We keep getting asked by shops that weld box girders for cranes and trailers. They weld the top plates by hand with two people, and can't find the second one. I want a gantry cell that carries two six-axis welding robots hanging over the girder. The girder stands still on the floor: up to 3,550 mm across the gantry, 1,200 mm along its travel and 730 mm high, on 120 mm skids. Between them the torches must reach the whole top face, pointing down. The gantry must run at least 500 mm along the seams, at up to 250 mm/s between them. Each wrist carries 6 kg on an ISO 9409-1-50-4-M6 flange and returns to a taught seam within 0.2 mm. Torches have to be cleaned without anyone walking in.

The space is 6.5 m across and 3.2 m along the travel, not counting the robots' own reach, with 5.5 m of headroom. Keep it under 5 tonnes for the floor. It's a dusty hall with spatter about. Power, gas and air come from overhead: 400 V three-phase, 13 kW for the drives, and 280 A steady to each torch from sources that stand elsewhere. Wire comes on 15 kg S 300 spools. Fitters must be able to get up to the robots and cables, and any access we build should meet ISO 14122.

We'd sell about 25 a year. I'd like to build one for 130,000 euros, without controls and welding sources. The robots should be our own design, so that spares and service stay with us. We have a general machine and fabrication shop with cutting, forming, welding, machining, printing and painting, and the usual foundries, moulders, platers, heat treaters and drive suppliers within a day's drive.

## Design

**What the girder asks of the reach**

The girder's top lies at 120 + 730 = 850 mm. One robot over the middle would have to reach corners 1,775 mm out and 600 mm along. Two robots at 1,070 mm either side of the middle each take half. The worst point is then an end of the girder's centreline, with the gantry at the wrong end of its travel, 300 mm off the middle: hypot(1,070, 900) = 1,398 mm from the robot's vertical axis, J1.

The links are 750 mm and hypot(310, 770) = 830 mm, so the wrist centre reaches 1,580 mm from J2. J2 hangs at 2,182 mm. With the nozzle plumb the wrist stands about 570 mm above the seam, 762 mm below J2. That point asks hypot(1,398 − 195, 762) = 1,424 mm, and J6 can turn the bent torch so that the wrist stands up to 166 mm nearer. A single central robot would need hypot(1,874 − 195, 762) = 1,844 mm and fails.

**Fixed pads instead of slides**

A cross slide or lift for each robot would shorten the arms. It would also add a guideway, a drive and moving cables per robot, and at 130,000 euros I don't want to pay for reach that the arms already have. Both robots bolt to fixed pads, so the cell has 13 axes: one travel and twelve joints.

**A bridge that doesn't nod**

Two 250 × 250 × 8 mm box beams, 5,000 mm long, are joined by seven ribs. Taking 3 kN for each robot and a plain 4,750 mm span, 3,000 × 1,305 × (3 × 4,750² − 4 × 1,305²) / (24 × 210,000 × 146 × 10⁶) gives 0.3 mm of sag. Boxes of 150 mm with the same wall have a fifth of the stiffness and would sag 1.6 mm, which would show as nodding when an arm accelerates. The beams also carry the cables and a deck.

The frame is sawn S235 hollow section and laser-cut plate, welded and painted. At 25 a year this needs no tooling. Welding pulls plates out of true, so those at the legs' and arms' joints are cut 2 mm thicker and faced afterwards. Legs are held by M20 screws and located by 16 mm dowels.

**Driving both sides**

Four 160 mm wheels run on 50 kg/m rail at a 4,750 mm gauge, with a wheelbase of only 1,630 mm. Driving one side would skew the gantry, so each carriage has its own motor and the two are geared electronically. Friction drive loses: 4,000 kg at 0.5 m/s² asks 2 kN, and two driven wheels at 9.8 kN with a friction of 0.1 give just that. I use a module 3 rack and a 30-tooth pinion on a 35:1 planetary gearbox. At 250 mm/s the motor turns at 250 / (π × 90) × 35 × 60 = 1,860 rpm, and each side gives 6.6 kN. That is ample, but the 2 kW motor is the type J2 needs, which saves a stocked part.

Guide rollers on the rail head steer, so the wheels need no flanges. Limit switches cut the drives 5 mm past the 300 mm of travel to each side, and polyurethane buffers touch at 325 mm. Hooks with 0.3 mm of play under the rail head keep the wheels down in a hard stop.

**Torque, joint by joint**

- J1 only accelerates. A stretched arm of roughly 110 kg m², brought to 2.8 rad/s in 0.3 s, asks 1,030 N m; the drive peaks at 1,300.
- J2 holds the stretched arm, estimated at 733 N m with payload, against 780 rated and 1,950 peak.
- J3 holds an estimated 235 N m against 400.
- At the wrist, 6 kg centred 200 mm from J5 asks 6 × 9.81 × 0.2 = 12 N m. J4 gives 32, J5 and J6 25 each.

J1 to J3 use cycloidal reducers with their own output bearings. The wrist axes use strain wave gears with crossed rollers. J1's motor stands beside its axis and drives through 28 and 92 teeth, because the harness needs the middle. J4 has a belt for the same reason: the torch lead's 22 mm power pin must pass its 33 mm tube. J6 turns a corner through lapped mitre gears. Every motor has a brake, since the arms hang over people's work.

**Castings for 50 arms a year**

Base and turret are sand-cast ductile iron: they sit at the bridge, where mass costs J2 nothing. Lower arm, elbow and forearm are sand-cast A356, because J2 has little torque to spare. Fifty of each a year would not repay die-casting tools, and milling hollow links from solid wastes most of the block. Sand casting asks for draft, 3 to 6 mm of stock on most machined faces and thicker bands that feed the pads. The small wrist body is milled from 6061. Grease shroud and cable hatch are printed in PA12, and the spool hood is spun aluminium.

**Live wire, leads and cleaning**

The welding wire is live back to the spool. A plastic hub, acetal bush and pad, shoulder washers and a phenolic torch adapter keep it off the earthed arm. Signal cables come down inside a mast. Power cables and hoses are tied apart behind it in free air, so that the 70 mm² welding cables stay cool there; how warm they get in the closed beam is to be tested. They run uncut through the front beam to the arms and carriages. Each robot has a torch cleaner on its own carriage, because neither reaches across to the other side.

**Building and servicing it**

Rails go down first, then carriages, legs and bridge, each joint reamed and dowelled once aligned. Each arm is built outward from its base, complete with feeder, torch and spool, turned over in a transport frame and bolted from above while the deck is open. Deck, mast, ladder and guard rails follow, then torch cleaners and cables. A travel drive comes out through a 360 × 540 mm opening. J4's belt is tensioned in sight before its cover plate goes on. Reamed holes at each joint take a zeroing gauge.

**Check against the brief**

- Reach over the whole top face: to be tested. The farthest points ask 1,424 of 1,580 mm, but directly below a robot J2 comes close to its limit, so those seams may need the gantry shifted.
- Travel: met, 600 mm against 500. Speed: met, 250 mm/s takes 1,860 of the motor's 4,000 rpm.
- Flange: met, 50 mm circle. Payload of 6 kg, centred within 200 mm of J5: to be tested. J2's steady margin is only 6%, on estimated masses, so the first arm must be weighed.
- Return within 0.2 mm: open. Each travel drive is drawn with 0.2 mm of play at the rack and 45 × 0.00145 = 0.07 mm in its gearbox, too much if the gantry comes from either side. The pinions must be set closer in their slots and seams approached from one side; then to be tested.
- Space: met, 5.52 of 6.5 m across with ladder and stop button, 2.75 of 3.2 m along with travel, 4.97 of 5.5 m high.
- Mass: estimated at 4,400 kg without the girder, some 50 kg of it cables; met on that estimate, to be weighed.
- Supply: 400 V met for travel and J1 to J3; J4 to J6 have 200 V motors, which the controller's amplifiers must feed. The motors' ratings add up to 13.4 kW, though they don't all work fully at once; 13 kW is to be tested. 280 A a torch: cables sized for it, heating to be tested.
- Dust and spatter: the arms' joints are sealed and their belts covered, but the racks on the rails lie open and need covers or wipers, not in the model yet; to be tested.
- S 300 spools: met, the 50.2 mm hub takes their 50.5 mm bore. They hang 2.29 m up, so a safe way to change them has yet to be worked out. Cleaning without entry: met, one station a robot, its cups at most 1,072 mm from J1, where the seams ask 1,398.
- ISO 14122: missed, at the ladder's head and for want of a fall arrester. One knee rail is enough at 595 mm: it leaves gaps of 467 and 470 mm against 500 allowed, where one at 352 mm would leave 710. Toe plates 100 mm high run along both sides, and two rails and a third toe plate close the end away from the ladder; all this is welded as one U. The ladder has eleven rungs, 272 mm apart against 300 at most, the lowest 260 mm above the floor. Six would save tube and welds, but stand 544 mm apart. Its stiles are 578 mm clear against 600; in line with the posts they would be 788 mm clear, so stand-offs and straps reach inward to them. The rungs stand 203 mm off the carriage, which leaves room for the feet. Still to be worked out are a slip-resistant surface for deck and rungs, a step across the 293 mm gap to the deck, handholds above it, and a self-closing gate with rails and toe plates that close the deck's end beside it. Since the ladder climbs 3,011 mm, it also needs a fall arrester, whose maker must approve the rungs that hold it. The model has none of these. Until they are built, ladder and deck are not released for access, and fitters use a mobile platform with the gantry locked off.
- Own robots: met, links and wrist are our drawings; motors, reducers, gears and bearings are bought.
- Cost: not costed. Castings, bought parts and shop hours must be priced against the 130,000 euros before release.

Two more weak spots. The thick rim of the forearm's lower prong is hard to feed and may hold shrinkage, so I have the first castings cut open before any is machined. After a crash at full speed into an arm's stop, that joint's pins must be replaced, and the castings that hold and meet them checked for cracks, before the arm runs again.

design.py (build123d, millimetres) builds the pieces and their assembly, and ends with product, the parts list, where each made piece names the folder of its shop programs. Its other words: bodies: what moves as one, the first standing still; joins: how the copies of a body hold; joints: a tree, each at 0 in the pose drawn; stops: copies that meet at the end of a range; couples: gears, screws, belts and cables; cables: drawn only; order: each copy with the way it comes from, and how far; show: about six seconds of the product at work; stands: false if it is held, hung or bolted down; mounted: what a wall, door or bench holds; beside: lies by the product; carries: the load of its use; yearly: how many are made in a year; spec: the ratings, loads, sizes and flows of such a product; drives: what moves each axis; tools: tool points with their payload; tolerances: datums, sizes and fits that matter, by piece. Part 1 of 5:

FILE: design.py
"""Rail-travelling welding gantry with two hanging six-axis arms."""

import functools
import math
from bisect import bisect
from collections import defaultdict
from itertools import accumulate
from typing import NamedTuple

from build123d import *


CUT, KEEP = Mode.SUBTRACT, Mode.INTERSECT
PITCH = {3: 0.5, 4: 0.7, 5: 0.8, 6: 1, 8: 1.25, 10: 1.5, 12: 1.75, 16: 2, 18: 2.5, 20: 2.5, 24: 3}  # ISO 261, coarse
CLEAR = {3: 3.4, 4: 4.5, 5: 5.5, 6: 6.6, 8: 9, 10: 11, 12: 13.5, 16: 18, 20: 22}  # ISO 273, medium
CAP_HEAD = {3: (5.5, 2.5), 4: (7, 3), 5: (8.5, 4), 6: (10, 5), 8: (13, 6), 10: (16, 8), 12: (18, 10), 16: (24, 14), 20: (30, 17)}  # ISO 4762: head, key
BUTTON_HEAD = {4: (7.6, 2.2, 2.5), 5: (9.5, 2.75, 3), 6: (10.5, 3.3, 4), 8: (14, 4.4, 5)}  # ISO 7380: head, height, key
MIDDLE, LEAD_IN = [(0, 0)], 0.8
EDGE_BREAK, FILED_BREAK = 0.5, 0.3  # milled or filed on the cut edges of pieces that are too large to tumble


class Cut(NamedTuple):
    """Like holes or pockets, entered from one side of a piece at one level."""

    side: str  # "+Z": the tool comes from +z
    level: float
    at: list  # places on the other two axes, in the order x, y, z
    size: object  # a diameter, or (length, width) of a pocket or a faced land
    depth: float
    how: str = "drill"  # drill, tap, ream, bore, pocket or face
    blind: bool = False
    cored: float = 0  # the opening that is there before
    fine: float = 0  # the pitch of a fine thread
    seat: bool = False  # a bore that centres something: H7, with a lead-in

    @property
    def pitch(self):
        return self.fine or PITCH[self.size]

    @property
    def floor(self):
        return self.level - self.depth * (1 if self.side[0] == "+" else -1)


def ring(count, circle, start=0, about=(0, 0)):
    """Places on a bolt circle."""
    turns = [math.radians(start + 360 * k / count) for k in range(count)]
    return [(about[0] + circle / 2 * math.cos(a), about[1] + circle / 2 * math.sin(a)) for a in turns]


def grid(us, vs):
    return [(u, v) for u in us for v in vs]


def about(centre, places):
    return [(centre[0] + u, centre[1] + v) for u, v in places]


def both(*values):
    return [sign * value for value in values for sign in (-1, 1)]


def mirrored(half):
    """A closed outline from its half on +u."""
    return [*half, *[(-u, v) for u, v in reversed(half) if u]]


def spot(axis, level, u=0, v=0):
    return Vector({"X": (level, u, v), "Y": (u, level, v), "Z": (u, v, level)}[axis])


def toward(side):
    return spot(side[1], 1 if side[0] == "+" else -1)


def across(axis, level=0):
    """The sketch plane square to an axis."""
    return {"X": Plane.YZ.offset(level), "Y": Plane.XZ.offset(-level), "Z": Plane.XY.offset(level)}[axis]


def facing(side, level=0, u=0, v=0):
    """A place whose z looks to that side."""
    return Plane(spot(side[1], level, u, v), x_dir=(0, 1, 0) if side[1] == "X" else (1, 0, 0), z_dir=toward(side)).location


def barrel(axis, d, start, end, at=MIDDLE, mode=Mode.ADD, to_d=None):
    """Cylinders, or cones from d to to_d, along an axis."""
    side, on_end = ("+" if end > start else "-") + axis, (Align.CENTER, Align.CENTER, Align.MIN)
    with Locations(*[facing(side, start, *place) for place in at]):
        if to_d is None:
            Cylinder(d / 2, abs(end - start), align=on_end, mode=mode)
        else:
            Cone(d / 2, to_d / 2, abs(end - start), align=on_end, mode=mode)


def block(xs, ys, zs, mode=Mode.ADD):
    with Locations(tuple(sum(span) / 2 for span in (xs, ys, zs))):
        Box(*(abs(b - a) for a, b in (xs, ys, zs)), mode=mode)


def slab(axis, start, end, size, radius, at=MIDDLE, mode=Mode.ADD, taper=0):
    """Rectangles with round corners, extruded along an axis."""
    with BuildSketch(across(axis, start)) as outline:
        with Locations(*at):
            RectangleRounded(*size, radius)
    extrude(outline.sketch, abs(end - start), dir=spot(axis, end - start).normalized(), taper=taper, mode=mode)


def prism(axis, start, end, corners, mode=Mode.ADD, radius=0):
    """A polygon, extruded along an axis."""
    with BuildSketch(across(axis, start)) as outline:
        Polygon(*corners, align=None)
        if radius:
            fillet(outline.vertices(), radius)
    extrude(outline.sketch, abs(end - start), dir=spot(axis, end - start).normalized(), mode=mode)


def turned(profile, mode=Mode.ADD):
    """A profile of (diameter, z), revolved about z."""
    with BuildSketch(Plane.XZ) as half:
        Polygon(*[(d / 2, z) for d, z in profile], align=None)
    revolve(half.sketch, Axis.Z, mode=mode)


def machine(*cuts):
    """Takes the cuts out of the piece. A blind thread has its core hole three pitches deeper."""
    for cut in cuts:
        axis = cut.side[1]
        if cut.how in ("pocket", "face"):
            slab(axis, cut.level, cut.floor, cut.size, 10.5 if min(cut.size) > 30 else 4.2, cut.at, CUT)
            continue
        barrel(axis, cut.size, cut.level, cut.floor, cut.at, CUT)
        if cut.seat:
            barrel(axis, cut.size + 2 * LEAD_IN, cut.level, cut._replace(depth=LEAD_IN).floor, cut.at, CUT, cut.size)
        if cut.how == "tap" and cut.blind:
            barrel(axis, cut.size - cut.pitch, cut.level, cut._replace(depth=cut.depth + 3 * cut.pitch).floor, cut.at, CUT)


def threads(*cuts):
    """The tapped holes among the cuts, as the shop lists them."""
    return [{"male": False, "d": cut.size, "pitch": cut.pitch, "from": spot(cut.side[1], cut.level, *place), "to": spot(cut.side[1], cut.floor, *place)}
            for cut in cuts if cut.how == "tap" for place in cut.at]


def stud(d, start, end, pitch=None):
    """A male thread along z."""
    return [{"male": True, "d": d, "pitch": pitch or PITCH[d], "from": [0, 0, start], "to": [0, 0, end]}]


def folded(plane, path, thickness, radius):
    """The section of bent sheet whose middle runs along the path."""
    with BuildSketch(plane) as strip:
        with BuildLine():
            FilletPolyline(*path, radius=radius + thickness / 2)
        trace(line_width=thickness)
    return strip.sketch


def hull(circles):
    """The corners of the tangents round two circles (u, v, radius): one side, then the other."""
    (u0, v0, r0), (u1, v1, r1) = circles
    along, spread = math.atan2(v1 - v0, u1 - u0), math.acos((r0 - r1) / math.hypot(u1 - u0, v1 - v0))
    touch = lambda u, v, r, side: (u + r * math.cos(along + side * spread), v + r * math.sin(along + side * spread))
    return [touch(u0, v0, r0, -1), touch(u1, v1, r1, -1), touch(u1, v1, r1, 1), touch(u0, v0, r0, 1)]


def teardrop(plane, circles, grow=0):
    """Two circles (u, v, radius) and the tangents between them."""
    circles = [(u, v, r + grow) for u, v, r in circles]
    with BuildSketch(plane) as outline:
        Polygon(*hull(circles), align=None)
        for u, v, r in circles:
            with Locations((u, v)):
                Circle(r)
    return outline.sketch


def section(x, y0, y1, z0, z1, n, mid, slope, side):
    """The outline across X at x: y0 to y1 wide at height mid, z0 to z1 high. n: 2 an ellipse, 3 full, 6 nearly square; (above, below) if they differ. Both halves lean in from mid by slope, the draft."""
    y, half, edges = (y0 + y1) / 2, (y1 - y0) / 2, []
    for high, power in zip((z1 - mid, z0 - mid), n if isinstance(n, tuple) else (n, n)):
        if abs(high) < 1e-6:
            edges.append(Edge.make_line((x, y1, mid), (x, y0, mid)))
            continue
        lean = min(slope * abs(high), 0.6 * half)
        turns = [k * math.pi / 400 for k in range(401)]
        rise = [abs(math.sin(t)) ** (2 / power) if 0 < k < 400 else 0 for k, t in enumerate(turns)]
        fine = [Vector(x, y + (half - lean * r) * math.copysign(abs(math.cos(t)) ** (2 / power), math.cos(t)), mid + high * r) for t, r in zip(turns, rise)]
        run = [0, *accumulate((b - a).length for a, b in zip(fine, fine[1:]))]
        spots = [(bisect(run, s := run[-1] * k / 12) - 1, s) for k in range(1, 12)]
        points = [fine[0], *(fine[i] + (fine[i + 1] - fine[i]) * ((s - run[i]) / (run[i + 1] - run[i])) for i, s in spots), fine[-1]]
        ways = [Vector(0, -lean, way * high).normalized() * (run[-1] / 12) for way in (1, -1)]
        edges.append(Edge.make_spline(points, ways, parameters=list(range(13)), scale=False))
    return Wire([edges[side < 0], Edge.make_line((x, y0, mid), (x, y1, mid))] if side else edges)


def rounded(s, depth, how):
    """Rows that close the end s over depth: a "dome", a barrel about "y" or "z" (which narrows at its tip, for draft), or "flat" with an edge of that radius."""
    x, y0, y1, z0, z1, n, mid = s
    y, out = (y0 + y1) / 2, []
    for f in (0.12, 0.2, 0.3, 0.4, 0.5, 0.6, 0.7, 0.8, 0.87, 0.93, 0.97, 0.99, 1):
        fy, fz = {"dome": (f, f), "y": (1, f), "z": (f, 1 - (1 - f) ** 4 * 1.3), "flat": (1, 1)}[how]
        edge = abs(depth) * (1 - f) * (how == "flat")
        out.append((x + depth * (1 - math.sqrt(1 - f * f)), y + (y0 - y) * fy + edge, y + (y1 - y) * fy - edge, mid + (z0 - mid) * fz + edge, mid + (z1 - mid) * fz - edge, n, mid))
    return out


def even(rows):
    """Rows at even steps, on curves that pass through the given ones and never overshoot them: a loft through uneven sections bulges."""
    flat = [(*r[:5], *(r[5] if isinstance(r[5], tuple) else (r[5], r[5])), r[6]) for r in rows]
    steps = [math.hypot(b[0] - a[0], max(abs(v - u) for u, v in zip(a[1:5], b[1:5]))) for a, b in zip(flat, flat[1:])]
    rates = [[(v - u) / h for u, v in zip(a, b)] for a, b, h in zip(flat, flat[1:], steps)]
    slopes = [rates[0], *([2 * p * q / (p + q) if p * q > 0 else 0 for p, q in zip(a, b)] for a, b in zip(rates, rates[1:])), rates[-1]]
    out, count = [], min(max(round(sum(steps) / 15), 20), 40)
    for i in range(count):
        s, k = i * sum(steps) / (count - 1), 0
        while k < len(steps) - 1 and s > steps[k]:
            s, k = s - steps[k], k + 1
        t, h = s / steps[k], steps[k]
        r = [(1 + 2 * t) * (1 - t) ** 2 * a + t * (1 - t) ** 2 * h * p + t * t * (3 - 2 * t) * b + t * t * (t - 1) * h * q for a, b, p, q in zip(flat[k], flat[k + 1], slopes[k], slopes[k + 1])]
        out.append((*r[:5], (r[5], r[6]), r[7]))
    return out


def laid(rows, wall, start, end, past):
    rows = [(*r[:5], r[5] if len(r) > 5 else 2.5, r[6] if len(r) > 6 else (r[3] + r[4]) / 2) for r in rows]
    if wall:
        slope = lambda k, i: (rows[min(k + 1, len(rows) - 1)][i] - rows[max(k - 1, 0)][i]) / (rows[min(k + 1, len(rows) - 1)][0] - rows[max(k - 1, 0)][0])
        rows = [(r[0], *(r[i] + wall * math.hypot(1, slope(k, i)) * (1 if i % 2 else -1) for i in range(1, 5)), *r[5:]) for k, r in enumerate(rows)]
    for way, how in ((1, start), (-1, end)):
        first, rest = (rows[0], rows[1:]) if way > 0 else (rows[-1], rows[-2::-1])
        first = (first[0] + way * (wall if how else -past * bool(wall)), *first[1:])
        rows = ((rounded(first, way * max(how[0] - wall, 1), how[1]) if how else [first]) + rest)[::way]
    return even(rows)


def body(rows, wall=0.0, start=None, end=None, side=0, past=1.0, draft=1.5, at=Plane.XY):
    """A smooth solid along X through rows (x, y0, y1, z0, z1, n, mid); n and mid may be left off; mid = z0 (a flat bottom) is for solid bodies with square or dome ends only.
    start, end: (depth, "dome", "y", "z" or "flat") closes that end inside the first or last x, round or with an edge radius, and the next row lies further in than depth; None cuts it square and leaves it open.
    With wall: the room inside, which runs past an open end. side: 1 or -1 gives only what lies above or below mid; a room then reaches 1 past it, so that a half shell is the one less the other. at: where X, Y and Z lie."""
    rows = [(*r[:6], r[6] - side * bool(wall)) for r in laid(rows, wall, start, end, past)]
    near = [(rows[max(k - 1, 0)], rows[min(k + 1, len(rows) - 1)]) for k in range(len(rows))]
    steep = [min(math.hypot(1, max(abs(b[1] - a[1]), abs(b[2] - a[2])) / (b[0] - a[0])), 4) for a, b in near]
    return Solid.make_loft([at * section(*r, math.tan(math.radians(draft)) * s, side) for r, s in zip(rows, steep)])


# ---------------------------------------------------------------- Track
GAUGE = 4750
TRAVEL = 300  # each way, on this length of rail
LIMIT_AT, BUFFER_AT = TRAVEL + 5, TRAVEL + 25  # where the limit switches cut the drives, and where the buffers touch
RAIL_LENGTH, RAIL_HEIGHT, RAIL_FOOT, RAIL_HEAD, RAIL_WEB, RAIL_TOE = 2400, 152, 132, 70, 16, 12  # 50 kg/m rail, GB 2585
RAIL_SEAT, RAIL_CHIN = 14, 119  # the rack's seat on the web and a flat under the head are planed in one set-up with head and toes
SOLE, SOLE_T, SOLE_Y = (370, 250), 20, both(310, 1020)
CLIP_X, CLIP_HIGH, CLIP_HEEL, CLIP_RELIEF = 88, 24, 8, 2
PIN_D, PIN_SUNK = 16, 12  # a dowel stands in a blind hole of the lower piece, and cannot drop out
RAIL_PIN_Y, TRACK_PIN = SOLE_Y[0], 28  # one dowel keys each rail to a sole plate, and one its stop block to the web
RAIL_TOP = SOLE_T + RAIL_HEIGHT
MODULE, PINION_TEETH, RACK_WIDE, RACK_PITCH_LINE, RACK_Z = 3, 30, 30, 36, 97
RACK_ENDS = (-1150, 400)  # runs on past the pinion for the rearward travel
RACK_SCREWS, STOP_SCREWS = (-1100, -825, -550, -275, 350), both(40)
PINION_R = MODULE * PINION_TEETH / 2
PINION_X = RAIL_SEAT / 2 + RACK_PITCH_LINE + PINION_R
STOP_BLOCK = (120, 120, 40)
LEDGE_Z = RACK_Z - RACK_WIDE / 2  # rack and stop block stand on the seat's ledge
STOP_Z = LEDGE_Z + STOP_BLOCK[2] / 2

SOLE_CUTS = [Cut("+Z", SOLE_T, grid(both(CLIP_X), [0]), 12, SOLE_T, "tap"), Cut("+Z", SOLE_T, MIDDLE, PIN_D, PIN_SUNK, "ream", True)]
ANCHORS = Cut("+Z", SOLE_T, grid(both(155), both(90)), 22, SOLE_T)  # for M20 floor anchors
RACK_TAPS = [Cut("-X", 0, grid(places, [0]), size, 20, "tap", True) for places, size in ((RACK_SCREWS, 8), (STOP_SCREWS, 12))]
STOP_CUTS = [Cut("+X", STOP_BLOCK[0], grid(STOP_SCREWS, [RACK_Z - STOP_Z]), CLEAR[12], STOP_BLOCK[0]), Cut("-X", 0, [(0, RACK_Z - STOP_Z)], PIN_D, TRACK_PIN - RAIL_SEAT + 1, "ream", True)]

# ---------------------------------------------------------------- Carriage: x outward from the rail, y along it, z from the floor
CAR_HALF, CAR_WIDE, CAR_LOW, CAR_NOSE, CAR_HIGH, CAR_FLAT = 1075, 430, 178, 430, 830, 545
SIDE_T, END_T, END_R, PLATE_T = 12, 6, 8, 20
SIDE_CORNER = 2
CAR_INSIDE = CAR_WIDE - 2 * SIDE_T
SHELF_TOP = CAR_LOW + PLATE_T
NOSE_WINDOW, NOSE_WINDOW_Z = (200, 104), 282
SLOPE = math.degrees(math.atan2(CAR_HIGH - CAR_NOSE, CAR_HALF - CAR_FLAT))
WHEEL_D, WHEEL_WIDE, WHEEL_Y = 160, 70, 815
AXLE_Z = RAIL_TOP + WHEEL_D / 2
WHEEL_BEARING = (50, 90, 28)  # BS2-2210-2RS
AXLE_D, AXLE_HEAD, AXLE_HEAD_T, AXLE_END, SLEEVE_FLOOR = 60, 72, 4, 203, 12
AXLE_SUNK, AXLE_FLOAT = 2, 0.25  # the screw clamps axle, inner rings, spacer and sleeve solid; their heads stand clear of spot faces in the sides
AXLE_HALF = CAR_WIDE / 2 - AXLE_SUNK + AXLE_FLOAT
ROLLER_D, ROLLER_WIDE, ROLLER_STUD, ROLLER_COLLAR, ROLLER_REACH, ROLLER_Y = 52, 24, 20, 24, 40, 835  # KRE 52
ROLLER_X = RAIL_HEAD / 2 + ROLLER_D / 2 - 0.02  # set against the head by its eccentric stud
SEAT_FROM = 690
BUFFER_D, BUFFER_LONG, BUFFER_X, BUFFER_STUD = 80, 40, -85, (12, 10)  # each takes 400 J: 90 from full speed, and 190 from a drive that goes on pushing
LUG_LOW = STOP_Z - BUFFER_D / 2 - 1
PARTITION_Y = STOP_BLOCK[1] / 2 + BUFFER_AT + BUFFER_LONG
HOOK, HOOK_Y, HOOK_GAP, HOOK_SCREWS = (55, 80, 40), 500, 0.3, both(20)  # reaches under the rail's head, and keeps the wheels down in a hard stop
HOOK_Z = SOLE_T + RAIL_CHIN - HOOK_GAP - HOOK[2] / 2
HOOK_TAPS = Cut("-X", 0, grid(HOOK_SCREWS, [0]), 16, 30, "tap", True)
LIMIT_Y, SWITCH_BAR = both(STOP_BLOCK[1] / 2 + LIMIT_AT), 60  # home and limit switches all see the stop block
SHELF_LONG, DRIVE_PLATE, DRIVE_T = 300, (200, 240), 15
DRIVE_SCREWS = grid(both(70), both(95))
SLOT_WASHER = (13, 35, 5)  # DIN 6340, hardened: bridges the drive plate's slot under each screw
DRIVE_TOP = SHELF_TOP + DRIVE_T
PLANET_LONG, PLANET_PILOT, PLANET_NOSE, PINION_BORE, PLANET_RATIO = 160, 80, 78, 32, 35  # size 120
SWITCH_GAP = 5
CABLE_HOLE = 50
SERVICE, SERVICE_Z, SERVICE_LAP, SERVICE_T = (360, 540), 490, 28, 3  # the travel drive is set and changed through this opening
SERVICE_AT = [(0, SERVICE_Z - CAR_LOW)]
SERVICE_SCREWS = grid(both(SERVICE[0] / 2 + SERVICE_LAP / 2), (-250, 0, 250))

AXLES = grid(both(WHEEL_Y), [AXLE_Z - CAR_LOW])
SIDE_CUTS = [Cut("+Z", SIDE_T, AXLES, AXLE_HEAD + 4, AXLE_SUNK, "bore", cored=AXLE_D - 4), Cut("+Z", SIDE_T - AXLE_SUNK, AXLES, AXLE_D, SIDE_T - AXLE_SUNK, "bore", cored=AXLE_D - 4, seat=True)]
BLANKED_TAPS = Cut("+Z", SIDE_T, [(y, z - CAR_LOW) for y, z in ((-345, 485), (-345, 410), (-145, 290))], 8, SIDE_T, "tap")  # fixing points under the torch cleaner, shut by screws
STATION, STATION_HIGH, STATION_FLOOR, STATION_SCREWS, STATION_NOSE = 72, 56, 5, grid(both(28), [0]), (16, 16)  # a boxed stop button
STATION_AT, LADDER_STATION = (500, 640), (2300, 170)  # toward the front of each service side; on the rear beam at the ladder's head


def station_cuts(side, level, at, wall):
    return [Cut(side, level, about(at, STATION_SCREWS), 5, wall, "tap"), Cut(side, level, [at], STATION_NOSE[0] + 1, wall)]


STATION_CUTS = station_cuts("+Z", SIDE_T, (STATION_AT[0], STATION_AT[1] - CAR_LOW), SIDE_T)
SERVICE_TAPS = Cut("+Z", SIDE_T, about(SERVICE_AT[0], SERVICE_SCREWS), 6, SIDE_T, "tap")
SEAT_CUTS = [Cut("+Z", PLATE_T, grid(both(ROLLER_X), [ROLLER_Y]), ROLLER_COLLAR, PLATE_T, "ream")]
PARTITION_CUTS = [Cut("+Z", SIDE_T, [(BUFFER_X, STOP_Z)], BUFFER_STUD[0], SIDE_T, "tap")]
SHELF_CUTS = [Cut("+Z", PLATE_T, [(PINION_X + u, v) for u, v in DRIVE_SCREWS], 12, PLATE_T, "tap"), Cut("+Z", PLATE_T, grid([BUFFER_X], [0, *LIMIT_Y]), 18, PLATE_T, "tap", fine=1)]
DRIVE_CUTS = [Cut("+Z", DRIVE_T, MIDDLE, PLANET_PILOT, DRIVE_T, "bore", cored=PLANET_PILOT - 4, seat=True), Cut("+Z", DRIVE_T, ring(4, 100, 45), CLEAR[10], DRIVE_T)]
AXLE_TAP = Cut("-Z", -AXLE_END, MIDDLE, 12, 24, "tap", True)
BUTTON_UP = 420  # up the rear slope
BUTTON_PLACE = Pos(0, CAR_HALF, CAR_NOSE) * Rot(-SLOPE, 0, 0) * Pos(0, -BUTTON_UP, 0)
BUTTON_THREAD, BUTTON_HOLE = 22, 22.3  # IEC 60947-5-1

# ---------------------------------------------------------------- Legs and bridge
BOX, BOX_WALL, BOX_R = 250, 8, 16  # posts and beams, EN 10219
CROSS, CROSS_WALL, CROSS_R = 220, 6, 12
POST_Y, FOOT_HALF = 415, 582
FOOT_Z = CAR_HIGH + PLATE_T
POST_Z, POST_LONG, PAD_T = FOOT_Z + PLATE_T, 1842, 23
SKIM = 2  # the bolted plates of carriages, legs and bridge are cut so much thicker, and faced after welding
HEAD_Z = POST_Z + POST_LONG
PAD_Z = HEAD_Z + PLATE_T
BEAM_Z = PAD_Z + PAD_T
DECK_Z = BEAM_Z + BOX
CROSS_Z = (995, 1798, HEAD_Z - CROSS / 2)
HAND_HOLE, HAND_HOLE_Z = 150, (1243, 2258)
HEAD_X = (-290, BOX / 2)
GUSSET_T, HEAD_GUSSET, FOOT_GUSSET = 15, (165, 55, 345), (85, 20, 235)  # long side, short side, height
BRIDGE_LONG, BRIDGE_WIDE = 5000, 1200
BEAM_Y = (BRIDGE_WIDE - BOX) / 2
RIB_WIDE, RIB_WALL = 150, 6
ARM_X, ARM_PAD = 1070, (560, 520)
RIB_X = [0, *both(ARM_X - 255, ARM_X + 255, (BRIDGE_LONG - RIB_WIDE) / 2)]
ARM_Z = BEAM_Z - PAD_T
LIFT_X, LIFT_D, LIFT_T = 850, 120, 15
PANELS, PANEL_WIDE, PANEL_T, PANEL_GAP = 5, 800, 6, 6
PANEL_X = [(k - (PANELS - 1) / 2) * BRIDGE_LONG / PANELS for k in range(PANELS)]
PANEL_SCREWS = grid(both(400), both(380))
FINGER_D, FINGER_HOLES = 20, grid([300], both(40))
BEARER, BEARER_WALL, BEARER_R = 80, 5, 10  # one lies under each joint of the deck
BEARER_X = [(a + b) / 2 for a, b in zip(PANEL_X, PANEL_X[1:])]
TRAY_Y, TRAY_HIGH, TRAY_T = (552, 917), 70, 4
FOOT_BOLTS, FOOT_PINS = grid(both(170), both(220, 500)), [(170, 330), (-170, -330)]
HEAD_BOLTS, HEAD_PINS = [*grid([90], both(570)), *grid([-250], both(570, 280)), *grid([-170], both(120))], grid([-90], both(280))
POST_CABLES = grid([0], both(POST_Y))

# The legs' dowel holes are reamed from above through the upper plate and into the lower one, once these are aligned and bolted
TOP_CUTS = [Cut("+Z", PLATE_T, FOOT_BOLTS, 20, PLATE_T, "tap"), Cut("+Z", PLATE_T, FOOT_PINS, PIN_D, PIN_SUNK, "ream", True)]
FOOT_CUTS = [Cut("+Z", PLATE_T, FOOT_PINS, PIN_D, PLATE_T, "ream")]
HEAD_CUTS = [Cut("+Z", PLATE_T, HEAD_PINS, PIN_D, PIN_SUNK, "ream", True)]
PAD_CUTS = [Cut("-Z", 0, HEAD_BOLTS, 20, PAD_T, "tap"), Cut("+Z", PAD_T, HEAD_PINS, PIN_D, PAD_T, "ream")]
LIFT_CUTS = [Cut("+Z", LIFT_T, MIDDLE, 16, LIFT_T, "tap")]  # for a lifting eye DIN 580 M16; the thread goes on through the beam's wall

# Guard rails, ladder and mast
PIPE, PIPE_WALL, ROD, ROD_WALL, COPE_EAR = 42, 3, 34, 2.5, 14
GUARD_HIGH, KNEE_HIGH, GUARD_Y, GUARD_BAY, GUARD_POSTS = 1100, 595, 540, 972, 6  # no gap is over 500
GUARD_X = [(k - (GUARD_POSTS - 1) / 2) * GUARD_BAY for k in range(GUARD_POSTS)]
GUARD_FOOT, GUARD_FOOT_T, GUARD_SCREWS = (120, 70), 8, both(42)
TOE_HIGH, TOE_T, TOE_OUT = 100, 5, PIPE / 2 + 1  # toe plates stand on the guard feet, just outside the posts
END_RAIL, END_RAIL_X = 1152, GUARD_X[0] - 34  # two close the end away from the ladder
STILE_X, STILE_Y, RUNGS, RUNG_STEP, RUNG_TOP, STILE_END = 2810, 310, 11, 272, 2980, 25
STILE_LOW = RUNG_TOP - (RUNGS - 1) * RUNG_STEP - STILE_END
STANDOFF_Z, STANDOFF_FLANGE, STANDOFF_T, STANDOFF_SCREWS = (1212, 2565), 100, 8, both(35)  # between rungs
STRAP_WIDE, STRAP_SCREWS = 28, (2420, 2470)
MAST_X, MAST_D, MAST_WALL, MAST_TOP = -1040, 50, 3, 4935
MAST_FLANGE, MAST_FLANGE_T, MAST_CONE, MAST_FOOT_HIGH, MAST_SOCKET = 130, 10, (94, 62), 120, 40
MAST_AT, MAST_SCREWS, MAST_BUNDLE = (MAST_X, -BEAM_Y), ring(4, 112, 45), 34
CLEAT, CLEAT_TURN, CLEAT_Z, CLEAT_PITCH = (165, 12, 5), 123, (450, 1100, 1750), 25  # power cables and hoses are tied to these behind the mast, apart and in free air
INLETS = grid((MAST_X - 125, MAST_X - 195), [-460])  # where they enter the beam
JUNCTION, JUNCTION_AT, JUNCTION_LUG = (375, 100, 65), (-948, -545), 8
JUNCTION_GLANDS, JUNCTION_GLAND = grid(both(28), [-32]), (22, 14)
EARTH_AT = (-735, JUNCTION_AT[1] + JUNCTION_GLANDS[1][0])  # the frame's earth screw
JUNCTION_SCREWS, DROP_Y = grid(both(172), [0]), -555
FEED_X = (-1060, -950, -840)  # over the junction box: from the mast, to the left leg, to the right leg
DROPS = [(-150, DROP_Y), (195, -440)]  # from each arm's middle: down to the rear and to the side of its connector box
REAR_INLET = (-680, BEAM_Y)  # for the ladder's stop button
DROP_HOLES = [(side * ARM_X + x, y) for side in (-1, 1) for x, y in DROPS]

POST_CUTS = [Cut("-X", -BOX / 2, grid([0], [z - POST_Z for z in HAND_HOLE_Z]), HAND_HOLE, BOX_WALL, "bore"),
             Cut("+X", BOX / 2, [(0, z - POST_Z + dz) for z in STANDOFF_Z for dz in STANDOFF_SCREWS], 8, BOX_WALL, "tap")]
MAST_CUTS = [Cut("+Z", MAST_FLANGE_T, MAST_SCREWS, CLEAR[8], MAST_FLANGE_T)]


def beam_cuts(side):
    """The holes of the front (-1) or rear (1) beam, about its own middle."""
    own = lambda places: [(x, y - side * BEAM_Y) for x, y in places]
    tapped = lambda places, size: Cut("+Z", BOX, own(places), size, BOX_WALL, "tap")
    cuts = [tapped([(x + u, v) for x in PANEL_X for u, v in PANEL_SCREWS if v * side > 0], 6),
            tapped([(x + u, side * GUARD_Y) for x in GUARD_X for u in GUARD_SCREWS], 8),
            tapped(grid(both(LIFT_X), [side * BEAM_Y]), LIFT_CUTS[0].size),
            tapped(grid(STRAP_SCREWS, [side * POST_Y]), 8)]
    if side < 0:
        cuts += [tapped([(MAST_X + u, v - BEAM_Y) for u, v in MAST_SCREWS], 8), Cut("+Z", BOX, [(MAST_X, 0)], MAST_D - 2 * MAST_WALL, BOX_WALL),
                 Cut("-Z", 0, own([(JUNCTION_AT[0] + u, JUNCTION_AT[1] + v) for u, v in JUNCTION_SCREWS]), 8, BOX_WALL, "tap"), Cut("-Z", 0, own([EARTH_AT]), 6, BOX_WALL, "tap"),
                 Cut("-Z", 0, own([*grid(FEED_X, [DROP_Y]), *DROP_HOLES, *grid(both(GAUGE / 2), [-POST_Y])]), CABLE_HOLE, BOX_WALL), Cut("+Z", BOX, own(INLETS), CABLE_HOLE, BOX_WALL)]
    else:
        cuts += [Cut("-Z", 0, own([REAR_INLET]), CABLE_HOLE, BOX_WALL), *station_cuts("+Y", BOX / 2, LADDER_STATION, BOX_WALL)]
    return cuts


# Torch cleaners and workpiece
CLEANER_AT, BRACKET_T, BRACKET_SIZE = (-2060, -620, 745), 8, (185, 150, 115)
RIGHT_CLEANER_AT = (-CLEANER_AT[0], POST_Y, 600)  # the right arm's own station, at the foot of the rear post and clear of the service cover
CLEANER_PLACES = {-1: Pos(*CLEANER_AT), 1: Pos(*RIGHT_CLEANER_AT) * Rot(0, 0, 180)}
CROSSING_Z = CAR_HIGH - 50  # the right station's hose and cable pass over the travel drive
CLEANER_SCREWS = grid(both(45), [30])
BRACKET_CUTS = [Cut("+Z", 0, CLEANER_SCREWS, 8, BRACKET_T, "tap")]
WORK, WORK_Z = (3550, 1200, 730), 120


def rims(face, openings):
    """The outline of a level face, and those of its openings that lie about these places."""
    middle = lambda wire: tuple(wire.bounding_box().center())[:2]
    return [face.outer_wire(), *[wire for wire in face.inner_wires() if any(math.dist(middle(wire), place) < 1 for place in openings)]]


def flat(outline, thickness, *cuts, broken=0, openings=()):
    """A plate on z = 0 with its holes. broken: the chamfer on both faces, round its outline and the openings at these places."""
    with BuildPart() as plate:
        extrude(outline, thickness, dir=(0, 0, 1))
        if broken:
            chamfer([edge for face in plate.faces().filter_by(Plane.XY) for wire in rims(face, openings) for edge in wire.edges()], broken)
        machine(*cuts)
    return plate.part


def cut_edges(part, thickness):
    """The edges round both faces of a bent or spun sheet."""
    normals = lambda edge: [face.normal_at(edge @ 0.5) for face in part.faces() if edge in face.edges()]
    square = lambda ways: ways[0].get_angle(ways[-1]) > 45
    return [edge for edge in part.edges() if abs(edge.length - thickness) > 0.01 and square(normals(edge))]


def round_holes(d, places):
    with Locations(*places):
        Circle(d / 2, mode=CUT)


def box_section(axis, start, end, size, wall, radius):
    slab(axis, start, end, size, radius)
    slab(axis, start, end, [side - 2 * wall for side in size], radius - wall, mode=CUT)


def tube(axis, start, end, d, wall):
    barrel(axis, d, start, end)
    barrel(axis, d - 2 * wall, start, end, mode=CUT)


@functools.cache
def make_sole_plate():
    with BuildSketch() as outline:
        RectangleRounded(*SOLE, 10)
        round_holes(ANCHORS.size, ANCHORS.at)
    return flat(outline.sketch, SOLE_T, *SOLE_CUTS, broken=FILED_BREAK)


@functools.cache
def make_rail():
    foot, head, web, seat, ledge = RAIL_FOOT / 2, RAIL_HEAD / 2, RAIL_WEB / 2, RAIL_SEAT / 2, LEDGE_Z - SOLE_T
    half = [(foot, 0), (foot, RAIL_TOE), (foot - 20, RAIL_TOE), (web + 8, 24), (web, 34), (web, ledge), (seat, ledge), (seat, 104), (web + 6, 113), (web + 10, RAIL_CHIN),
            (head, RAIL_CHIN), (head, RAIL_HEIGHT - 3), (head - 3, RAIL_HEIGHT)]
    with BuildPart() as rail:
        prism("Y", -RAIL_LENGTH / 2, RAIL_LENGTH / 2, mirrored(half))
        machine(*[Cut("+X", seat, [(y, RACK_Z - SOLE_T) for y, _ in taps.at], CLEAR[taps.size], RAIL_SEAT) for taps in RACK_TAPS])
        machine(Cut("+X", seat, [(0, RACK_Z - SOLE_T)], PIN_D, RAIL_SEAT, "ream"), Cut("-Z", 0, [(0, RAIL_PIN_Y)], PIN_D, TRACK_PIN - PIN_SUNK + 1, "ream", True))
    return rail.part


@functools.cache
def make_rail_clip():
    """Bears on its heel and on the rail's toe only, so that the screw clamps the toe; its step lies against the foot."""
    step, back = RAIL_FOOT / 2 - CLIP_X, CLIP_X - RAIL_FOOT / 2
    with BuildPart() as clip:
        prism("Y", -30, 30, [(step, CLIP_RELIEF), (back - CLIP_HEEL, CLIP_RELIEF), (back - CLIP_HEEL, 0), (back, 0), (back, CLIP_HIGH - 4), (back - 4, CLIP_HIGH),
                             (step - 5, CLIP_HIGH), (step - 15, RAIL_TOE + 5), (step - 15, RAIL_TOE), (step, RAIL_TOE)])
        barrel("Z", CLEAR[12], 0, CLIP_HIGH, mode=CUT)
    return clip.part


@functools.cache
def make_rack():
    pitch, lean = math.pi * MODULE, math.tan(math.radians(20))
    tip, root = RACK_PITCH_LINE + MODULE, RACK_PITCH_LINE - 1.25 * MODULE
    gap = [(x, side * (pitch / 4 + (x - RACK_PITCH_LINE) * lean)) for x, side in ((tip, -1), (root, -1), (root, 1), (tip, 1))]
    gaps = range(math.ceil(RACK_ENDS[0] / pitch + 0.5), math.floor(RACK_ENDS[1] / pitch - 0.5) + 1)
    with BuildPart() as rack:
        prism("Z", -RACK_WIDE / 2, RACK_WIDE / 2, [(0, RACK_ENDS[0]), (tip, RACK_ENDS[0]), *[(x, y + k * pitch) for k in gaps for x, y in gap], (tip, RACK_ENDS[1]), (0, RACK_ENDS[1])])
        machine(*RACK_TAPS)
    return rack.part


@functools.cache
def make_stop_block():
    long, wide, high = STOP_BLOCK
    with BuildPart() as stop:
        block((0, long), both(wide / 2), both(high / 2))
        machine(*STOP_CUTS)
    return stop.part


SIDE_OUTLINE = mirrored([(CAR_HALF, 0), (CAR_HALF, CAR_NOSE - CAR_LOW), (CAR_FLAT, CAR_HIGH - CAR_LOW)])


def side_plate(*cuts, openings=()):
    with BuildSketch() as outline:
        Polygon(*SIDE_OUTLINE, align=None)
        fillet(outline.vertices(), SIDE_CORNER)
        for place in openings:
            with Locations(place):
                RectangleRounded(*SERVICE, 40, mode=CUT)
    return flat(outline.sketch, SIDE_T, *SIDE_CUTS, *cuts, broken=EDGE_BREAK, openings=openings)


@functools.cache
def make_carriage_side():
    return side_plate()


@functools.cache
def make_cleaner_side():
    return side_plate(BLANKED_TAPS)


@functools.cache
def make_service_side():
    return side_plate(SERVICE_TAPS, *STATION_CUTS, openings=SERVICE_AT)


@functools.cache
def make_service_cover():
    with BuildSketch() as outline:
        RectangleRounded(*[side + 2 * SERVICE_LAP for side in SERVICE], 20)
        round_holes(CLEAR[6], SERVICE_SCREWS)
    return flat(outline.sketch, SERVICE_T, broken=EDGE_BREAK)


@functools.cache
def make_carriage_top():
    with BuildSketch() as outline:
        Rectangle(CAR_WIDE, 2 * CAR_FLAT)
        with Locations((PINION_X - 5, 0)):
            RectangleRounded(DRIVE_PLATE[0] + 24, DRIVE_PLATE[1] + 30, 10, mode=CUT)  # the drive first goes in here
        round_holes(CABLE_HOLE, POST_CABLES)
    return flat(outline.sketch, PLATE_T, *TOP_CUTS, broken=EDGE_BREAK)


def end_plate(button, filed=True):
    middle = CAR_HALF - END_T / 2
    knee = CAR_NOSE - END_T / 2 * math.tan(math.radians(90 - SLOPE) / 2)
    run = math.hypot(CAR_HALF - CAR_FLAT, CAR_HIGH - CAR_NOSE) - 3
    path = [(middle, SHELF_TOP), (middle, knee), (middle - run * math.cos(math.radians(SLOPE)), knee + run * math.sin(math.radians(SLOPE)))]
    with BuildPart() as plate:
        extrude(folded(Plane.YZ, path, END_T, END_R), CAR_INSIDE / 2, both=True)
        slab("Y", CAR_HALF, CAR_HALF - END_T, NOSE_WINDOW, 10, [(0, NOSE_WINDOW_Z)], CUT)
        if filed:
            chamfer(cut_edges(plate.part, END_T), FILED_BREAK)
        if button:
            with Locations(BUTTON_PLACE):
                Hole(BUTTON_HOLE / 2, END_T)
    return plate.part


@functools.cache
def make_front_end():
    return end_plate(False)


@functools.cache
def make_rear_end():
    return end_plate(True)


@functools.cache
def make_partition():
    """Its lug hangs beside the rail and carries the buffer."""
    half, lug = CAR_INSIDE / 2, (BUFFER_X - BUFFER_D / 2, BUFFER_X + BUFFER_D / 2, LUG_LOW)
    with BuildSketch() as outline:
        Polygon((half, CAR_LOW), (half, CAR_HIGH), (-half, CAR_HIGH), (-half, CAR_LOW), (lug[0] - 40, CAR_LOW), (lug[0], lug[2]), lug[1:], (lug[1], CAR_LOW), align=None)
        with Locations(window := (0, 560)):
            RectangleRounded(260, 360, 40, mode=CUT)
        with Locations((0, CAR_HIGH)):
            Rectangle(CABLE_HOLE + 20, 200, mode=CUT)  # the cables come down here
    return flat(outline.sketch, SIDE_T, *PARTITION_CUTS, broken=FILED_BREAK, openings=[window])


@functools.cache
def make_buffer_strut():
    """Stands behind the lug, leads the buffer's force into the guide seat, and carries the hook."""
    root, rest = PARTITION_Y + SIDE_T, SEAT_FROM + 60
    with BuildSketch() as outline:
        Polygon((root, LUG_LOW), (root + 25, LUG_LOW), (HOOK_Y + 45, LUG_LOW + 30), (SEAT_FROM - 30, CAR_LOW), (SEAT_FROM, CAR_LOW), (SEAT_FROM, SHELF_TOP), (rest, SHELF_TOP), (rest, SHELF_TOP + 25),
                (root, CAR_LOW + 120), align=None)
        round_holes(CLEAR[16], [(HOOK_Y + y, HOOK_Z) for y in HOOK_SCREWS])
    return flat(outline.sketch, PLATE_T, broken=FILED_BREAK)


@functools.cache
def make_rail_hook():
    long, wide, high = HOOK
    with BuildPart() as hook:
        block((0, long), both(wide / 2), both(high / 2))
        machine(HOOK_TAPS)
    return hook.part


@functools.cache
def make_guide_seat():
    with BuildSketch() as outline:
        with Locations((0, (SEAT_FROM + CAR_HALF) / 2)):
            Rectangle(CAR_INSIDE, CAR_HALF - SEAT_FROM)
        with Locations((0, WHEEL_Y)):
            RectangleRounded(WHEEL_WIDE + 8, WHEEL_D + 14, 4, mode=CUT)
    return flat(outline.sketch, PLATE_T, *SEAT_CUTS, broken=FILED_BREAK, openings=[(0, WHEEL_Y)])


@functools.cache
def make_drive_shelf():
    with BuildSketch() as outline:
        Rectangle(CAR_INSIDE, SHELF_LONG)
        with Locations((BUFFER_X, 0)):
            Rectangle(SWITCH_BAR, 2 * PARTITION_Y)
        round_holes(130, [(PINION_X, 0)])
    return flat(outline.sketch, PLATE_T, *SHELF_CUTS, broken=FILED_BREAK, openings=[(PINION_X, 0)])


@functools.cache
def make_drive_plate():
    """The slots set the pinion's backlash."""
    with BuildSketch() as outline:
        RectangleRounded(*DRIVE_PLATE, 10)
        with Locations(*DRIVE_SCREWS):
            SlotCenterToCenter(6, CLEAR[12], mode=CUT)
    return flat(outline.sketch, DRIVE_T, *DRIVE_CUTS)


WHEEL_RIB = WHEEL_WIDE / 2 - WHEEL_BEARING[2]
WHEEL_OUTSIDE = [(WHEEL_D - 4, WHEEL_WIDE / 2), (WHEEL_D, WHEEL_WIDE / 2 - 2)]
WHEEL_SEAT = WHEEL_BEARING[1] - 0.04  # P7: the outer rings turn under the load
WHEEL_INSIDE = [(WHEEL_SEAT + 2, WHEEL_WIDE / 2), (WHEEL_SEAT, WHEEL_WIDE / 2 - 1), (WHEEL_SEAT, WHEEL_RIB), (WHEEL_BEARING[1] - 10, WHEEL_RIB)]
AXLE_PROFILE = [(47.97, -AXLE_END), (49.97, 1 - AXLE_END), (49.97, WHEEL_WIDE / 2), (AXLE_D - 2, WHEEL_WIDE / 2), (AXLE_D - 0.04, WHEEL_WIDE / 2 + 1), (AXLE_D - 0.04, AXLE_HALF),
                (AXLE_HEAD, AXLE_HALF), (AXLE_HEAD, AXLE_HALF + AXLE_HEAD_T - 1), (AXLE_HEAD - 2, AXLE_HALF + AXLE_HEAD_T)]
SPACER_BORE = WHEEL_BEARING[0] + 0.5
SPACER_OUTSIDE = [(AXLE_D, WHEEL_RIB), (AXLE_D, WHEEL_RIB - 2), (WHEEL_INSIDE[-1][0] - 1, WHEEL_RIB - 2)]  # its collar keeps it in line for the axle
SLEEVE_LONG = AXLE_HALF + AXLE_HEAD_T - WHEEL_WIDE / 2
SLEEVE_OUTSIDE = [(AXLE_D - 2, SLEEVE_LONG), (AXLE_D - 0.04, SLEEVE_LONG - 1), (AXLE_D - 0.04, AXLE_HEAD_T), (AXLE_HEAD, AXLE_HEAD_T), (AXLE_HEAD, 1), (AXLE_HEAD - 2, 0)]
SLEEVE_INSIDE = [(51.6, SLEEVE_LONG), (50, SLEEVE_LONG - 0.8), (50, SLEEVE_FLOOR), (CLEAR[12], SLEEVE_FLOOR), (CLEAR[12], 0)]


@functools.cache
def make_wheel():
    half = [*WHEEL_INSIDE[::-1], *WHEEL_OUTSIDE]
    with BuildPart() as wheel:
        turned([*half, *[(d, -z) for d, z in half[::-1]]])
    return wheel.part


@functools.cache
def make_wheel_spacer():
    half = [(SPACER_BORE, WHEEL_RIB), *SPACER_OUTSIDE]
    with BuildPart() as spacer:
        turned([*half, *[(d, -z) for d, z in half[::-1]]])
    return spacer.part


@functools.cache
def make_axle():
    with BuildPart() as axle:
        turned([(0, AXLE_PROFILE[0][1]), *AXLE_PROFILE, (0, AXLE_PROFILE[-1][1])])
        machine(AXLE_TAP)
    return axle.part


@functools.cache
def make_axle_sleeve():
    with BuildPart() as sleeve:
        turned([*SLEEVE_OUTSIDE, *SLEEVE_INSIDE[::-1]])
    return sleeve.part


@functools.cache
def make_foot_plate():
    with BuildSketch() as outline:
        RectangleRounded(CAR_WIDE, 2 * FOOT_HALF, 5)
        round_holes(CLEAR[20], FOOT_BOLTS)
        round_holes(CABLE_HOLE, POST_CABLES)
    return flat(outline.sketch, PLATE_T, *FOOT_CUTS, broken=EDGE_BREAK)


def head_outline(bolts):
    with BuildSketch() as outline:
        with Locations((sum(HEAD_X) / 2, 0)):
            RectangleRounded(HEAD_X[1] - HEAD_X[0], BRIDGE_WIDE, 5)
        round_holes(CABLE_HOLE, POST_CABLES)
        if bolts:
            round_holes(CLEAR[20], HEAD_BOLTS)
    return outline.sketch


@functools.cache
def make_head_plate():
    return flat(head_outline(True), PLATE_T, *HEAD_CUTS, broken=EDGE_BREAK)


@functools.cache
def make_bridge_pad():
    return flat(head_outline(False), PAD_T, *PAD_CUTS, broken=EDGE_BREAK)


@functools.cache
def make_post():
    with BuildPart() as post:
        box_section("Z", 0, POST_LONG, (BOX, BOX), BOX_WALL, BOX_R)
        hand_holes, ladder_holes = POST_CUTS
        machine(hand_holes)
        chamfer([edge for edge in post.edges() if edge.is_closed], FILED_BREAK)
        machine(ladder_holes)
    return post.part


CROSS_HALF, RIB_HALF = POST_Y - BOX / 2, BEAM_Y - BOX / 2


@functools.cache
def make_cross_member():
    with BuildPart() as member:
        box_section("Y", -CROSS_HALF, CROSS_HALF, (CROSS, CROSS), CROSS_WALL, CROSS_R)
        machine(CROSS_VENT)
    return member.part


CROSS_VENT = Cut("-Z", -CROSS / 2, MIDDLE, 8, CROSS_WALL)  # lets the air out in welding
RIB_VENT = Cut("+X", RIB_WIDE / 2, MIDDLE, 8, RIB_WALL)

def gusset(size, hole=None, broken=0):
    long, short, high = size
    with BuildSketch() as outline:
        Polygon((0, 0), (long, 0), (long, 20), (short, high), (0, high), align=None)
        if hole:
            round_holes(*hole)
    return flat(outline.sketch, GUSSET_T, broken=broken, openings=hole[1] if hole else ())


@functools.cache
def make_head_gusset():
    return gusset(HEAD_GUSSET, (96, [(70, 108)]), FILED_BREAK)


@functools.cache
def make_foot_gusset():
    return gusset(FOOT_GUSSET)


@functools.cache
def make_tray(filed=True):
    side, end, floor, bend = (CAR_WIDE - TRAY_T) / 2, TRAY_Y[1] - TRAY_T / 2, TRAY_T / 2, 2 * TRAY_T
    with BuildPart() as tray:
        extrude(folded(across("Y", TRAY_Y[0]), [(-side, TRAY_HIGH), (-side, floor), (side, floor), (side, TRAY_HIGH)], TRAY_T, TRAY_T), TRAY_Y[1] - bend - 1 - TRAY_Y[0], dir=(0, 1, 0))
        extrude(folded(Plane.YZ, [(end - 30, floor), (end, floor), (end, TRAY_HIGH)], TRAY_T, TRAY_T), CAR_WIDE / 2 - bend - 1, both=True)
        if filed:
            chamfer(cut_edges(tray.part, TRAY_T), FILED_BREAK)
    return tray.part


def beam(side):
    with BuildPart() as girder:
        slab("X", -BRIDGE_LONG / 2, BRIDGE_LONG / 2, (BOX, BOX), BOX_R, [(0, BOX / 2)])
        slab("X", -BRIDGE_LONG / 2, BRIDGE_LONG / 2, (BOX - 2 * BOX_WALL,) * 2, BOX_R - BOX_WALL, [(0, BOX / 2)], CUT)
        chamfer(girder.faces().filter_by(Plane.YZ).edges(), FILED_BREAK)
        machine(*beam_cuts(side))
    return girder.part


@functools.cache
def make_front_beam():
    return beam(-1)


@functools.cache
def make_rear_beam():
    return beam(1)


@functools.cache
def make_bridge_rib():
    with BuildPart() as rib:
        box_section("Y", -RIB_HALF, RIB_HALF, (RIB_WIDE, BOX), RIB_WALL, CROSS_R)
        chamfer(rib.faces().filter_by(Plane.XZ).edges(), FILED_BREAK)
        machine(RIB_VENT)
    return rib.part


@functools.cache
def make_deck_bearer():
    with BuildPart() as bearer:
        box_section("Y", -RIB_HALF, RIB_HALF, (BEARER, BEARER), BEARER_WALL, BEARER_R)
    return bearer.part


@functools.cache
def make_arm_pad():
    with BuildSketch() as outline:
        RectangleRounded(*ARM_PAD, 15)
        round_holes(CLEAR[16], BASE_BOLTS)
    return flat(outline.sketch, PAD_T, *ARM_PAD_CUTS, broken=EDGE_BREAK)


@functools.cache
def make_lifting_pad():
    with BuildSketch() as outline:
        Circle(LIFT_D / 2)
    return flat(outline.sketch, LIFT_T, *LIFT_CUTS)


@functools.cache
def make_deck_panel():
    with BuildSketch() as outline:
        RectangleRounded(BRIDGE_LONG / PANELS - PANEL_GAP, PANEL_WIDE, 5)
        round_holes(CLEAR[6], PANEL_SCREWS)
        round_holes(FINGER_D, FINGER_HOLES)
    return flat(outline.sketch, PANEL_T, broken=EDGE_BREAK, openings=FINGER_HOLES)


@functools.cache
def make_guard_foot():
    with BuildSketch() as outline:
        RectangleRounded(*GUARD_FOOT, 15)
        round_holes(CLEAR[8], grid([0, *GUARD_SCREWS], [0]))  # the middle one vents the post
    return flat(outline.sketch, GUARD_FOOT_T)


POST_REACH = GUARD_HIGH - GUARD_FOOT_T
GUARD_COPE = Cut("+X", PIPE / 2, [(0, POST_REACH)], PIPE, PIPE)
GUARD_POST_LONG = POST_REACH - 8


def copes(ends):
    return Cut("+Z", ROD / 2, grid(ends, [0]), PIPE, ROD)


def mitre(x, z, lean):
    """Cuts a tube's end off at 45 degrees through (x, z)."""
    with Locations(Pos(x, 0, z) * Rot(0, lean, 0)):
        Box(3 * PIPE, 3 * PIPE, 2 * PIPE, align=(Align.CENTER, Align.CENTER, Align.MIN), mode=CUT)


@functools.cache
def make_guard_post():
    with BuildPart() as post:
        tube("Z", 0, GUARD_POST_LONG, PIPE, PIPE_WALL)
        machine(GUARD_COPE)
    return post.part


@functools.cache
def make_end_post():
    with BuildPart() as post:
        tube("Z", 0, POST_REACH + PIPE / 2 + 1, PIPE, PIPE_WALL)
        mitre(0, POST_REACH, -45)
    return post.part


@functools.cache
def make_top_rail():
    reach = GUARD_X[-1]
    with BuildPart() as rail:
        tube("X", -reach - PIPE / 2 - 1, reach + PIPE / 2 + 1, PIPE, PIPE_WALL)
        mitre(reach, 0, 135)
        mitre(-reach, 0, -135)
    return rail.part


@functools.cache
def make_end_rail():
    """Sits on both end posts from outside, in a saddle at each."""
    with BuildPart() as rail:
        tube("Y", -END_RAIL / 2, END_RAIL / 2, PIPE, PIPE_WALL)
        machine(Cut("+Z", PIPE / 2, grid([GUARD_X[0] - END_RAIL_X], both(GUARD_Y)), PIPE, PIPE))
    return rail.part


def toe_plate(long):
    with BuildSketch() as outline:
        Rectangle(long, TOE_HIGH)
    return flat(outline.sketch, TOE_T, broken=FILED_BREAK)


@functools.cache
def make_toe_plate():
    return toe_plate(2 * GUARD_X[-1] + PIPE)


@functools.cache
def make_end_toe_plate():
    return toe_plate(2 * GUARD_Y + PIPE)


def coped_rod(start, end, ends):
    with BuildPart() as rod:
        tube("X", start, end, ROD, ROD_WALL)
        machine(copes(ends))
    return rod.part


STANDOFF_REACH = STILE_X - GAUGE / 2 - BOX / 2 - STANDOFF_T
KNEE_ROD = (COPE_EAR - GUARD_BAY / 2, GUARD_BAY / 2 - COPE_EAR, both(GUARD_BAY / 2))
RUNG_ROD = (COPE_EAR - STILE_Y, STILE_Y - COPE_EAR, both(STILE_Y))
STANDOFF_ROD = (0, STANDOFF_REACH - COPE_EAR, [STANDOFF_REACH])


@functools.cache
def make_knee_rail():
    return coped_rod(*KNEE_ROD)


@functools.cache
def make_rung():
    return coped_rod(*RUNG_ROD)


@functools.cache
def make_ladder_standoff():
    return coped_rod(*STANDOFF_ROD)


@functools.cache
def make_stile():
    with BuildPart() as stile:
        tube("Z", 0, DECK_Z - STILE_LOW, PIPE, PIPE_WALL)
    return stile.part


@functools.cache
def make_standoff_flange():
    with BuildSketch() as outline:
        with Locations(((POST_Y - STILE_Y) / 2, 0)):
            RectangleRounded(POST_Y - STILE_Y + 50, STANDOFF_FLANGE, 15)  # reaches from the post's middle inward to the stile
        round_holes(CLEAR[8], [(POST_Y - STILE_Y, 0), *grid([0], STANDOFF_SCREWS)])  # the first one vents the stand-off
    return flat(outline.sketch, STANDOFF_T)


@functools.cache
def make_ladder_strap():
    """Runs beside the deck panel, and past the beam's end turns inward to the stile."""
    start, bend, out = STRAP_SCREWS[0] - 20 - STILE_X, GAUGE / 2 + BOX / 2 + 5 - STILE_X, STILE_Y - POST_Y
    near, far = out + STRAP_WIDE / 2, out - STRAP_WIDE / 2
    with BuildSketch() as outline:
        Polygon((start, near), (start, far), (bend, far), (5, -13), (-5, 13), (bend, near), align=None)
        Circle(PIPE / 2 + 2)
        round_holes(CLEAR[8], [(x - STILE_X, out) for x in STRAP_SCREWS])
    return flat(outline.sketch, STANDOFF_T, broken=FILED_BREAK)


MAST_LONG = MAST_TOP - DECK_Z - MAST_FOOT_HIGH + MAST_SOCKET
MAST_FOOT_OUTSIDE = [(MAST_CONE[1], MAST_FOOT_HIGH), (MAST_CONE[0], MAST_FLANGE_T), (MAST_FLANGE - 2, MAST_FLANGE_T), (MAST_FLANGE, MAST_FLANGE_T - 1), (MAST_FLANGE, 1), (MAST_FLANGE - 2, 0)]
MAST_FOOT_INSIDE = [(MAST_D + 3, MAST_FOOT_HIGH), (MAST_D + 1, MAST_FOOT_HIGH - 1), (MAST_D + 1, MAST_FOOT_HIGH - MAST_SOCKET), (MAST_D - 2 * MAST_WALL, MAST_FOOT_HIGH - MAST_SOCKET), (MAST_D - 2 * MAST_WALL, 0)]


@functools.cache
def make_mast():
    with BuildPart() as mast:
        tube("Z", 0, MAST_LONG, MAST_D, MAST_WALL)
    return mast.part


@functools.cache
def make_mast_foot():
    with BuildPart() as foot:
        turned([*MAST_FOOT_OUTSIDE, *MAST_FOOT_INSIDE[::-1]])
        machine(*MAST_CUTS)
    return foot.part


@functools.cache
def make_mast_cleat():
    long, wide, thick = CLEAT
    with BuildSketch() as outline:
        Polygon((12, -18), (32, -18), (36, -wide / 2), (long, -wide / 2), (long, wide / 2), (36, wide / 2), (32, 18), (12, 18), align=None)
        Circle(MAST_D / 2, mode=CUT)
    return flat(outline.sketch, thick)


@functools.cache
def make_cleaner_bracket():
    out, wide, drop = BRACKET_SIZE
    wall = (CAR_WIDE - GAUGE) / 2 - CLEANER_AT[0]
    path = [(wall + BRACKET_T / 2, -drop), (wall + BRACKET_T / 2, -BRACKET_T / 2), (wall + out, -BRACKET_T / 2)]
    with BuildPart() as bracket:
        extrude(folded(Plane.XZ, path, BRACKET_T, 10), wide / 2, both=True)
        machine(*BRACKET_CUTS)
    return bracket.part


@functools.cache
def make_torch_cleaner():
    with BuildPart() as station:
        block(both(78), both(65), (0, 12))  # foot
        slab("Z", 12, 385, (156, 50), 6, [(0, -40)])  # valve housing
        block((10, 78), (-20, 10), (12, 385))
        slab("Z", 190, 315, (70, 140), 6, [(112, 45)])  # nozzle clamp
        block((70, 100), (-20, 10), (-50, 190))
        barrel("Z", 56, 40, 150, [(122, 45)])  # reamer motor
        barrel("Z", 30, 150, 190, [(122, 45)])
        barrel("Z", 76, 160, 172, [(122, 45)])
        barrel("Z", 44, 315, 385, [(112, 5), (112, 85)])  # reamer and spray cups
        barrel("Z", 24, 335, 385, [(112, 5), (112, 85)], CUT)
        barrel("Z", 62, 250, 365, [(35, -85)])  # wire cutter and its cylinder
        slab("Z", 125, 250, (44, 70), 5, [(45, -90)])
        barrel("Y", 26, -65, -90, [(-30, 45), (10, 45)])  # regulator knobs
        slab("Z", -50, -100, (110, 220), 8, [(115, 40)], taper=20)  # tray for the wire ends
        slab("Z", -50, -96, (102, 150), 6, [(115, 71)], CUT, taper=20)
        block((60, 86), (-25, 15), (-9, 0), CUT)
        block((60, 86), (-25, 15), (-50, -9), CUT)
        barrel("Z", CLEAR[8], 0, 12, CLEANER_SCREWS, CUT)
    return station.part


@functools.cache
def make_junction_box():
    long, wide, high = JUNCTION
    with BuildPart() as box:
        slab("Z", 0, -high, (long - 60, wide), 8)
        slab("Z", 0, -JUNCTION_LUG, (long, 40), 8)
        slab("Z", 8 - high, 10 - high, (long - 54, wide + 6), 8)  # rim of the lid
        barrel("Z", 10, -high, -high - 3, grid(both(long / 2 - 42), both(wide / 2 - 12)))  # its screws
        slab("Y", -wide / 2, -wide / 2 - 2, (235, 26), 6, [(0, -30)])  # gland plate
        for end in both(long / 2 - 30):
            barrel("X", JUNCTION_GLAND[0], end, end + math.copysign(JUNCTION_GLAND[1], end), JUNCTION_GLANDS)
        barrel("Z", CLEAR[8], 0, -JUNCTION_LUG, JUNCTION_SCREWS, CUT)
    return box.part


@functools.cache
def make_workpiece():
    """A box girder on two skids."""
    long, wide, high = WORK
    with BuildPart() as work:
        block(both(long / 2), both(wide / 2), (WORK_Z, WORK_Z + high))
        block(both(long / 2 - 6), both(wide / 2 - 6), (WORK_Z + 6, WORK_Z + high - 6), CUT)
        slab("Z", 0, WORK_Z, (120, 620), 10, grid(both(1000), [150]))
    return work.part


# ---------------------------------------------------------------- Standard parts and drive units
class Servo(NamedTuple):
    """An AC servo motor: flange on z = 0, body above it, shaft below."""

    frame: float
    flange: float
    pilot: float
    circle: float
    screw: int
    screws: int
    shaft: float
    reach: float
    rotor: float
    stator: float  # where stator, brake and encoder end
    brake: float
    long: float

    @property
    def holes(self):
        return ring(self.screws, self.circle, 45)


LARGE = Servo(130, 12, 110, 145, 8, 4, 22, 55, 70, 125, 165, 200)  # 2 kW, 130 frame
MEDIUM = Servo(130, 12, 110, 145, 8, 4, 22, 55, 70, 100, 140, 175)  # 1 kW, 130 frame
ELBOW_MOTOR = Servo(60, 7, 50, 70, 5, 4, 14, 30, 32, 85, 120, 140)  # 400 W, 60 frame: J4's sealed hollow gear drags with about 1.4 N m
SMALL = Servo(40, 5, 30, 46, 4, 2, 8, 25, 20, 75, 108, 130)  # 150 W, 40 frame
CORD, GROOVE_DEEP, GROOVE_WIDE, O_RING_Z = 2.5, 2, 3.4, -3  # O-rings are squeezed by 20% and fill 72% of their grooves
FACE_RING = 46  # seals the bore of J2's and J3's output against the lower arm
RUBBER_GRIP = 1.2  # more than twice what a raw tube or a cut hole strays
KEYS = {8: (3, 1.2), 14: (5, 2), 22: (6, 2.5), 32: (10, 3)}  # DIN 6885: width, height above the shaft


class Gearing(NamedTuple):
    """A reducer with its own output bearing: output face on z = 0, input above it."""

    hub: float
    body: float
    rim: float
    seat: float  # the rim lies from here
    back: float  # to here
    long: float
    rim_screws: tuple  # count, circle, thread
    hub_screws: tuple
    bore: float

    @property
    def rim_holes(self):
        return ring(*self.rim_screws[:2], 180 / self.rim_screws[0])

    @property
    def hub_holes(self):
        return ring(*self.hub_screws[:2], 180 / self.hub_screws[0])

    @property
    def taps(self):
        return Cut("-Z", 0, self.hub_holes, self.hub_screws[2], 2 * self.hub_screws[2] + 2, "tap", True)

    @property
    def groove(self):
        """Where the O-ring of a cycloidal reducer lies on its spigot."""
        return (self.back + self.long) / 2


J1_GEAR = Gearing(160, 200, 250, 25, 50, 72, (12, 228, 10), (8, 125, 12), 60)  # hollow cycloidal, size 100C
J2_GEAR = Gearing(130, 160, 189, 25, 47, 70, (12, 175, 8), (12, 100, 10), 40)  # cycloidal, size 80N
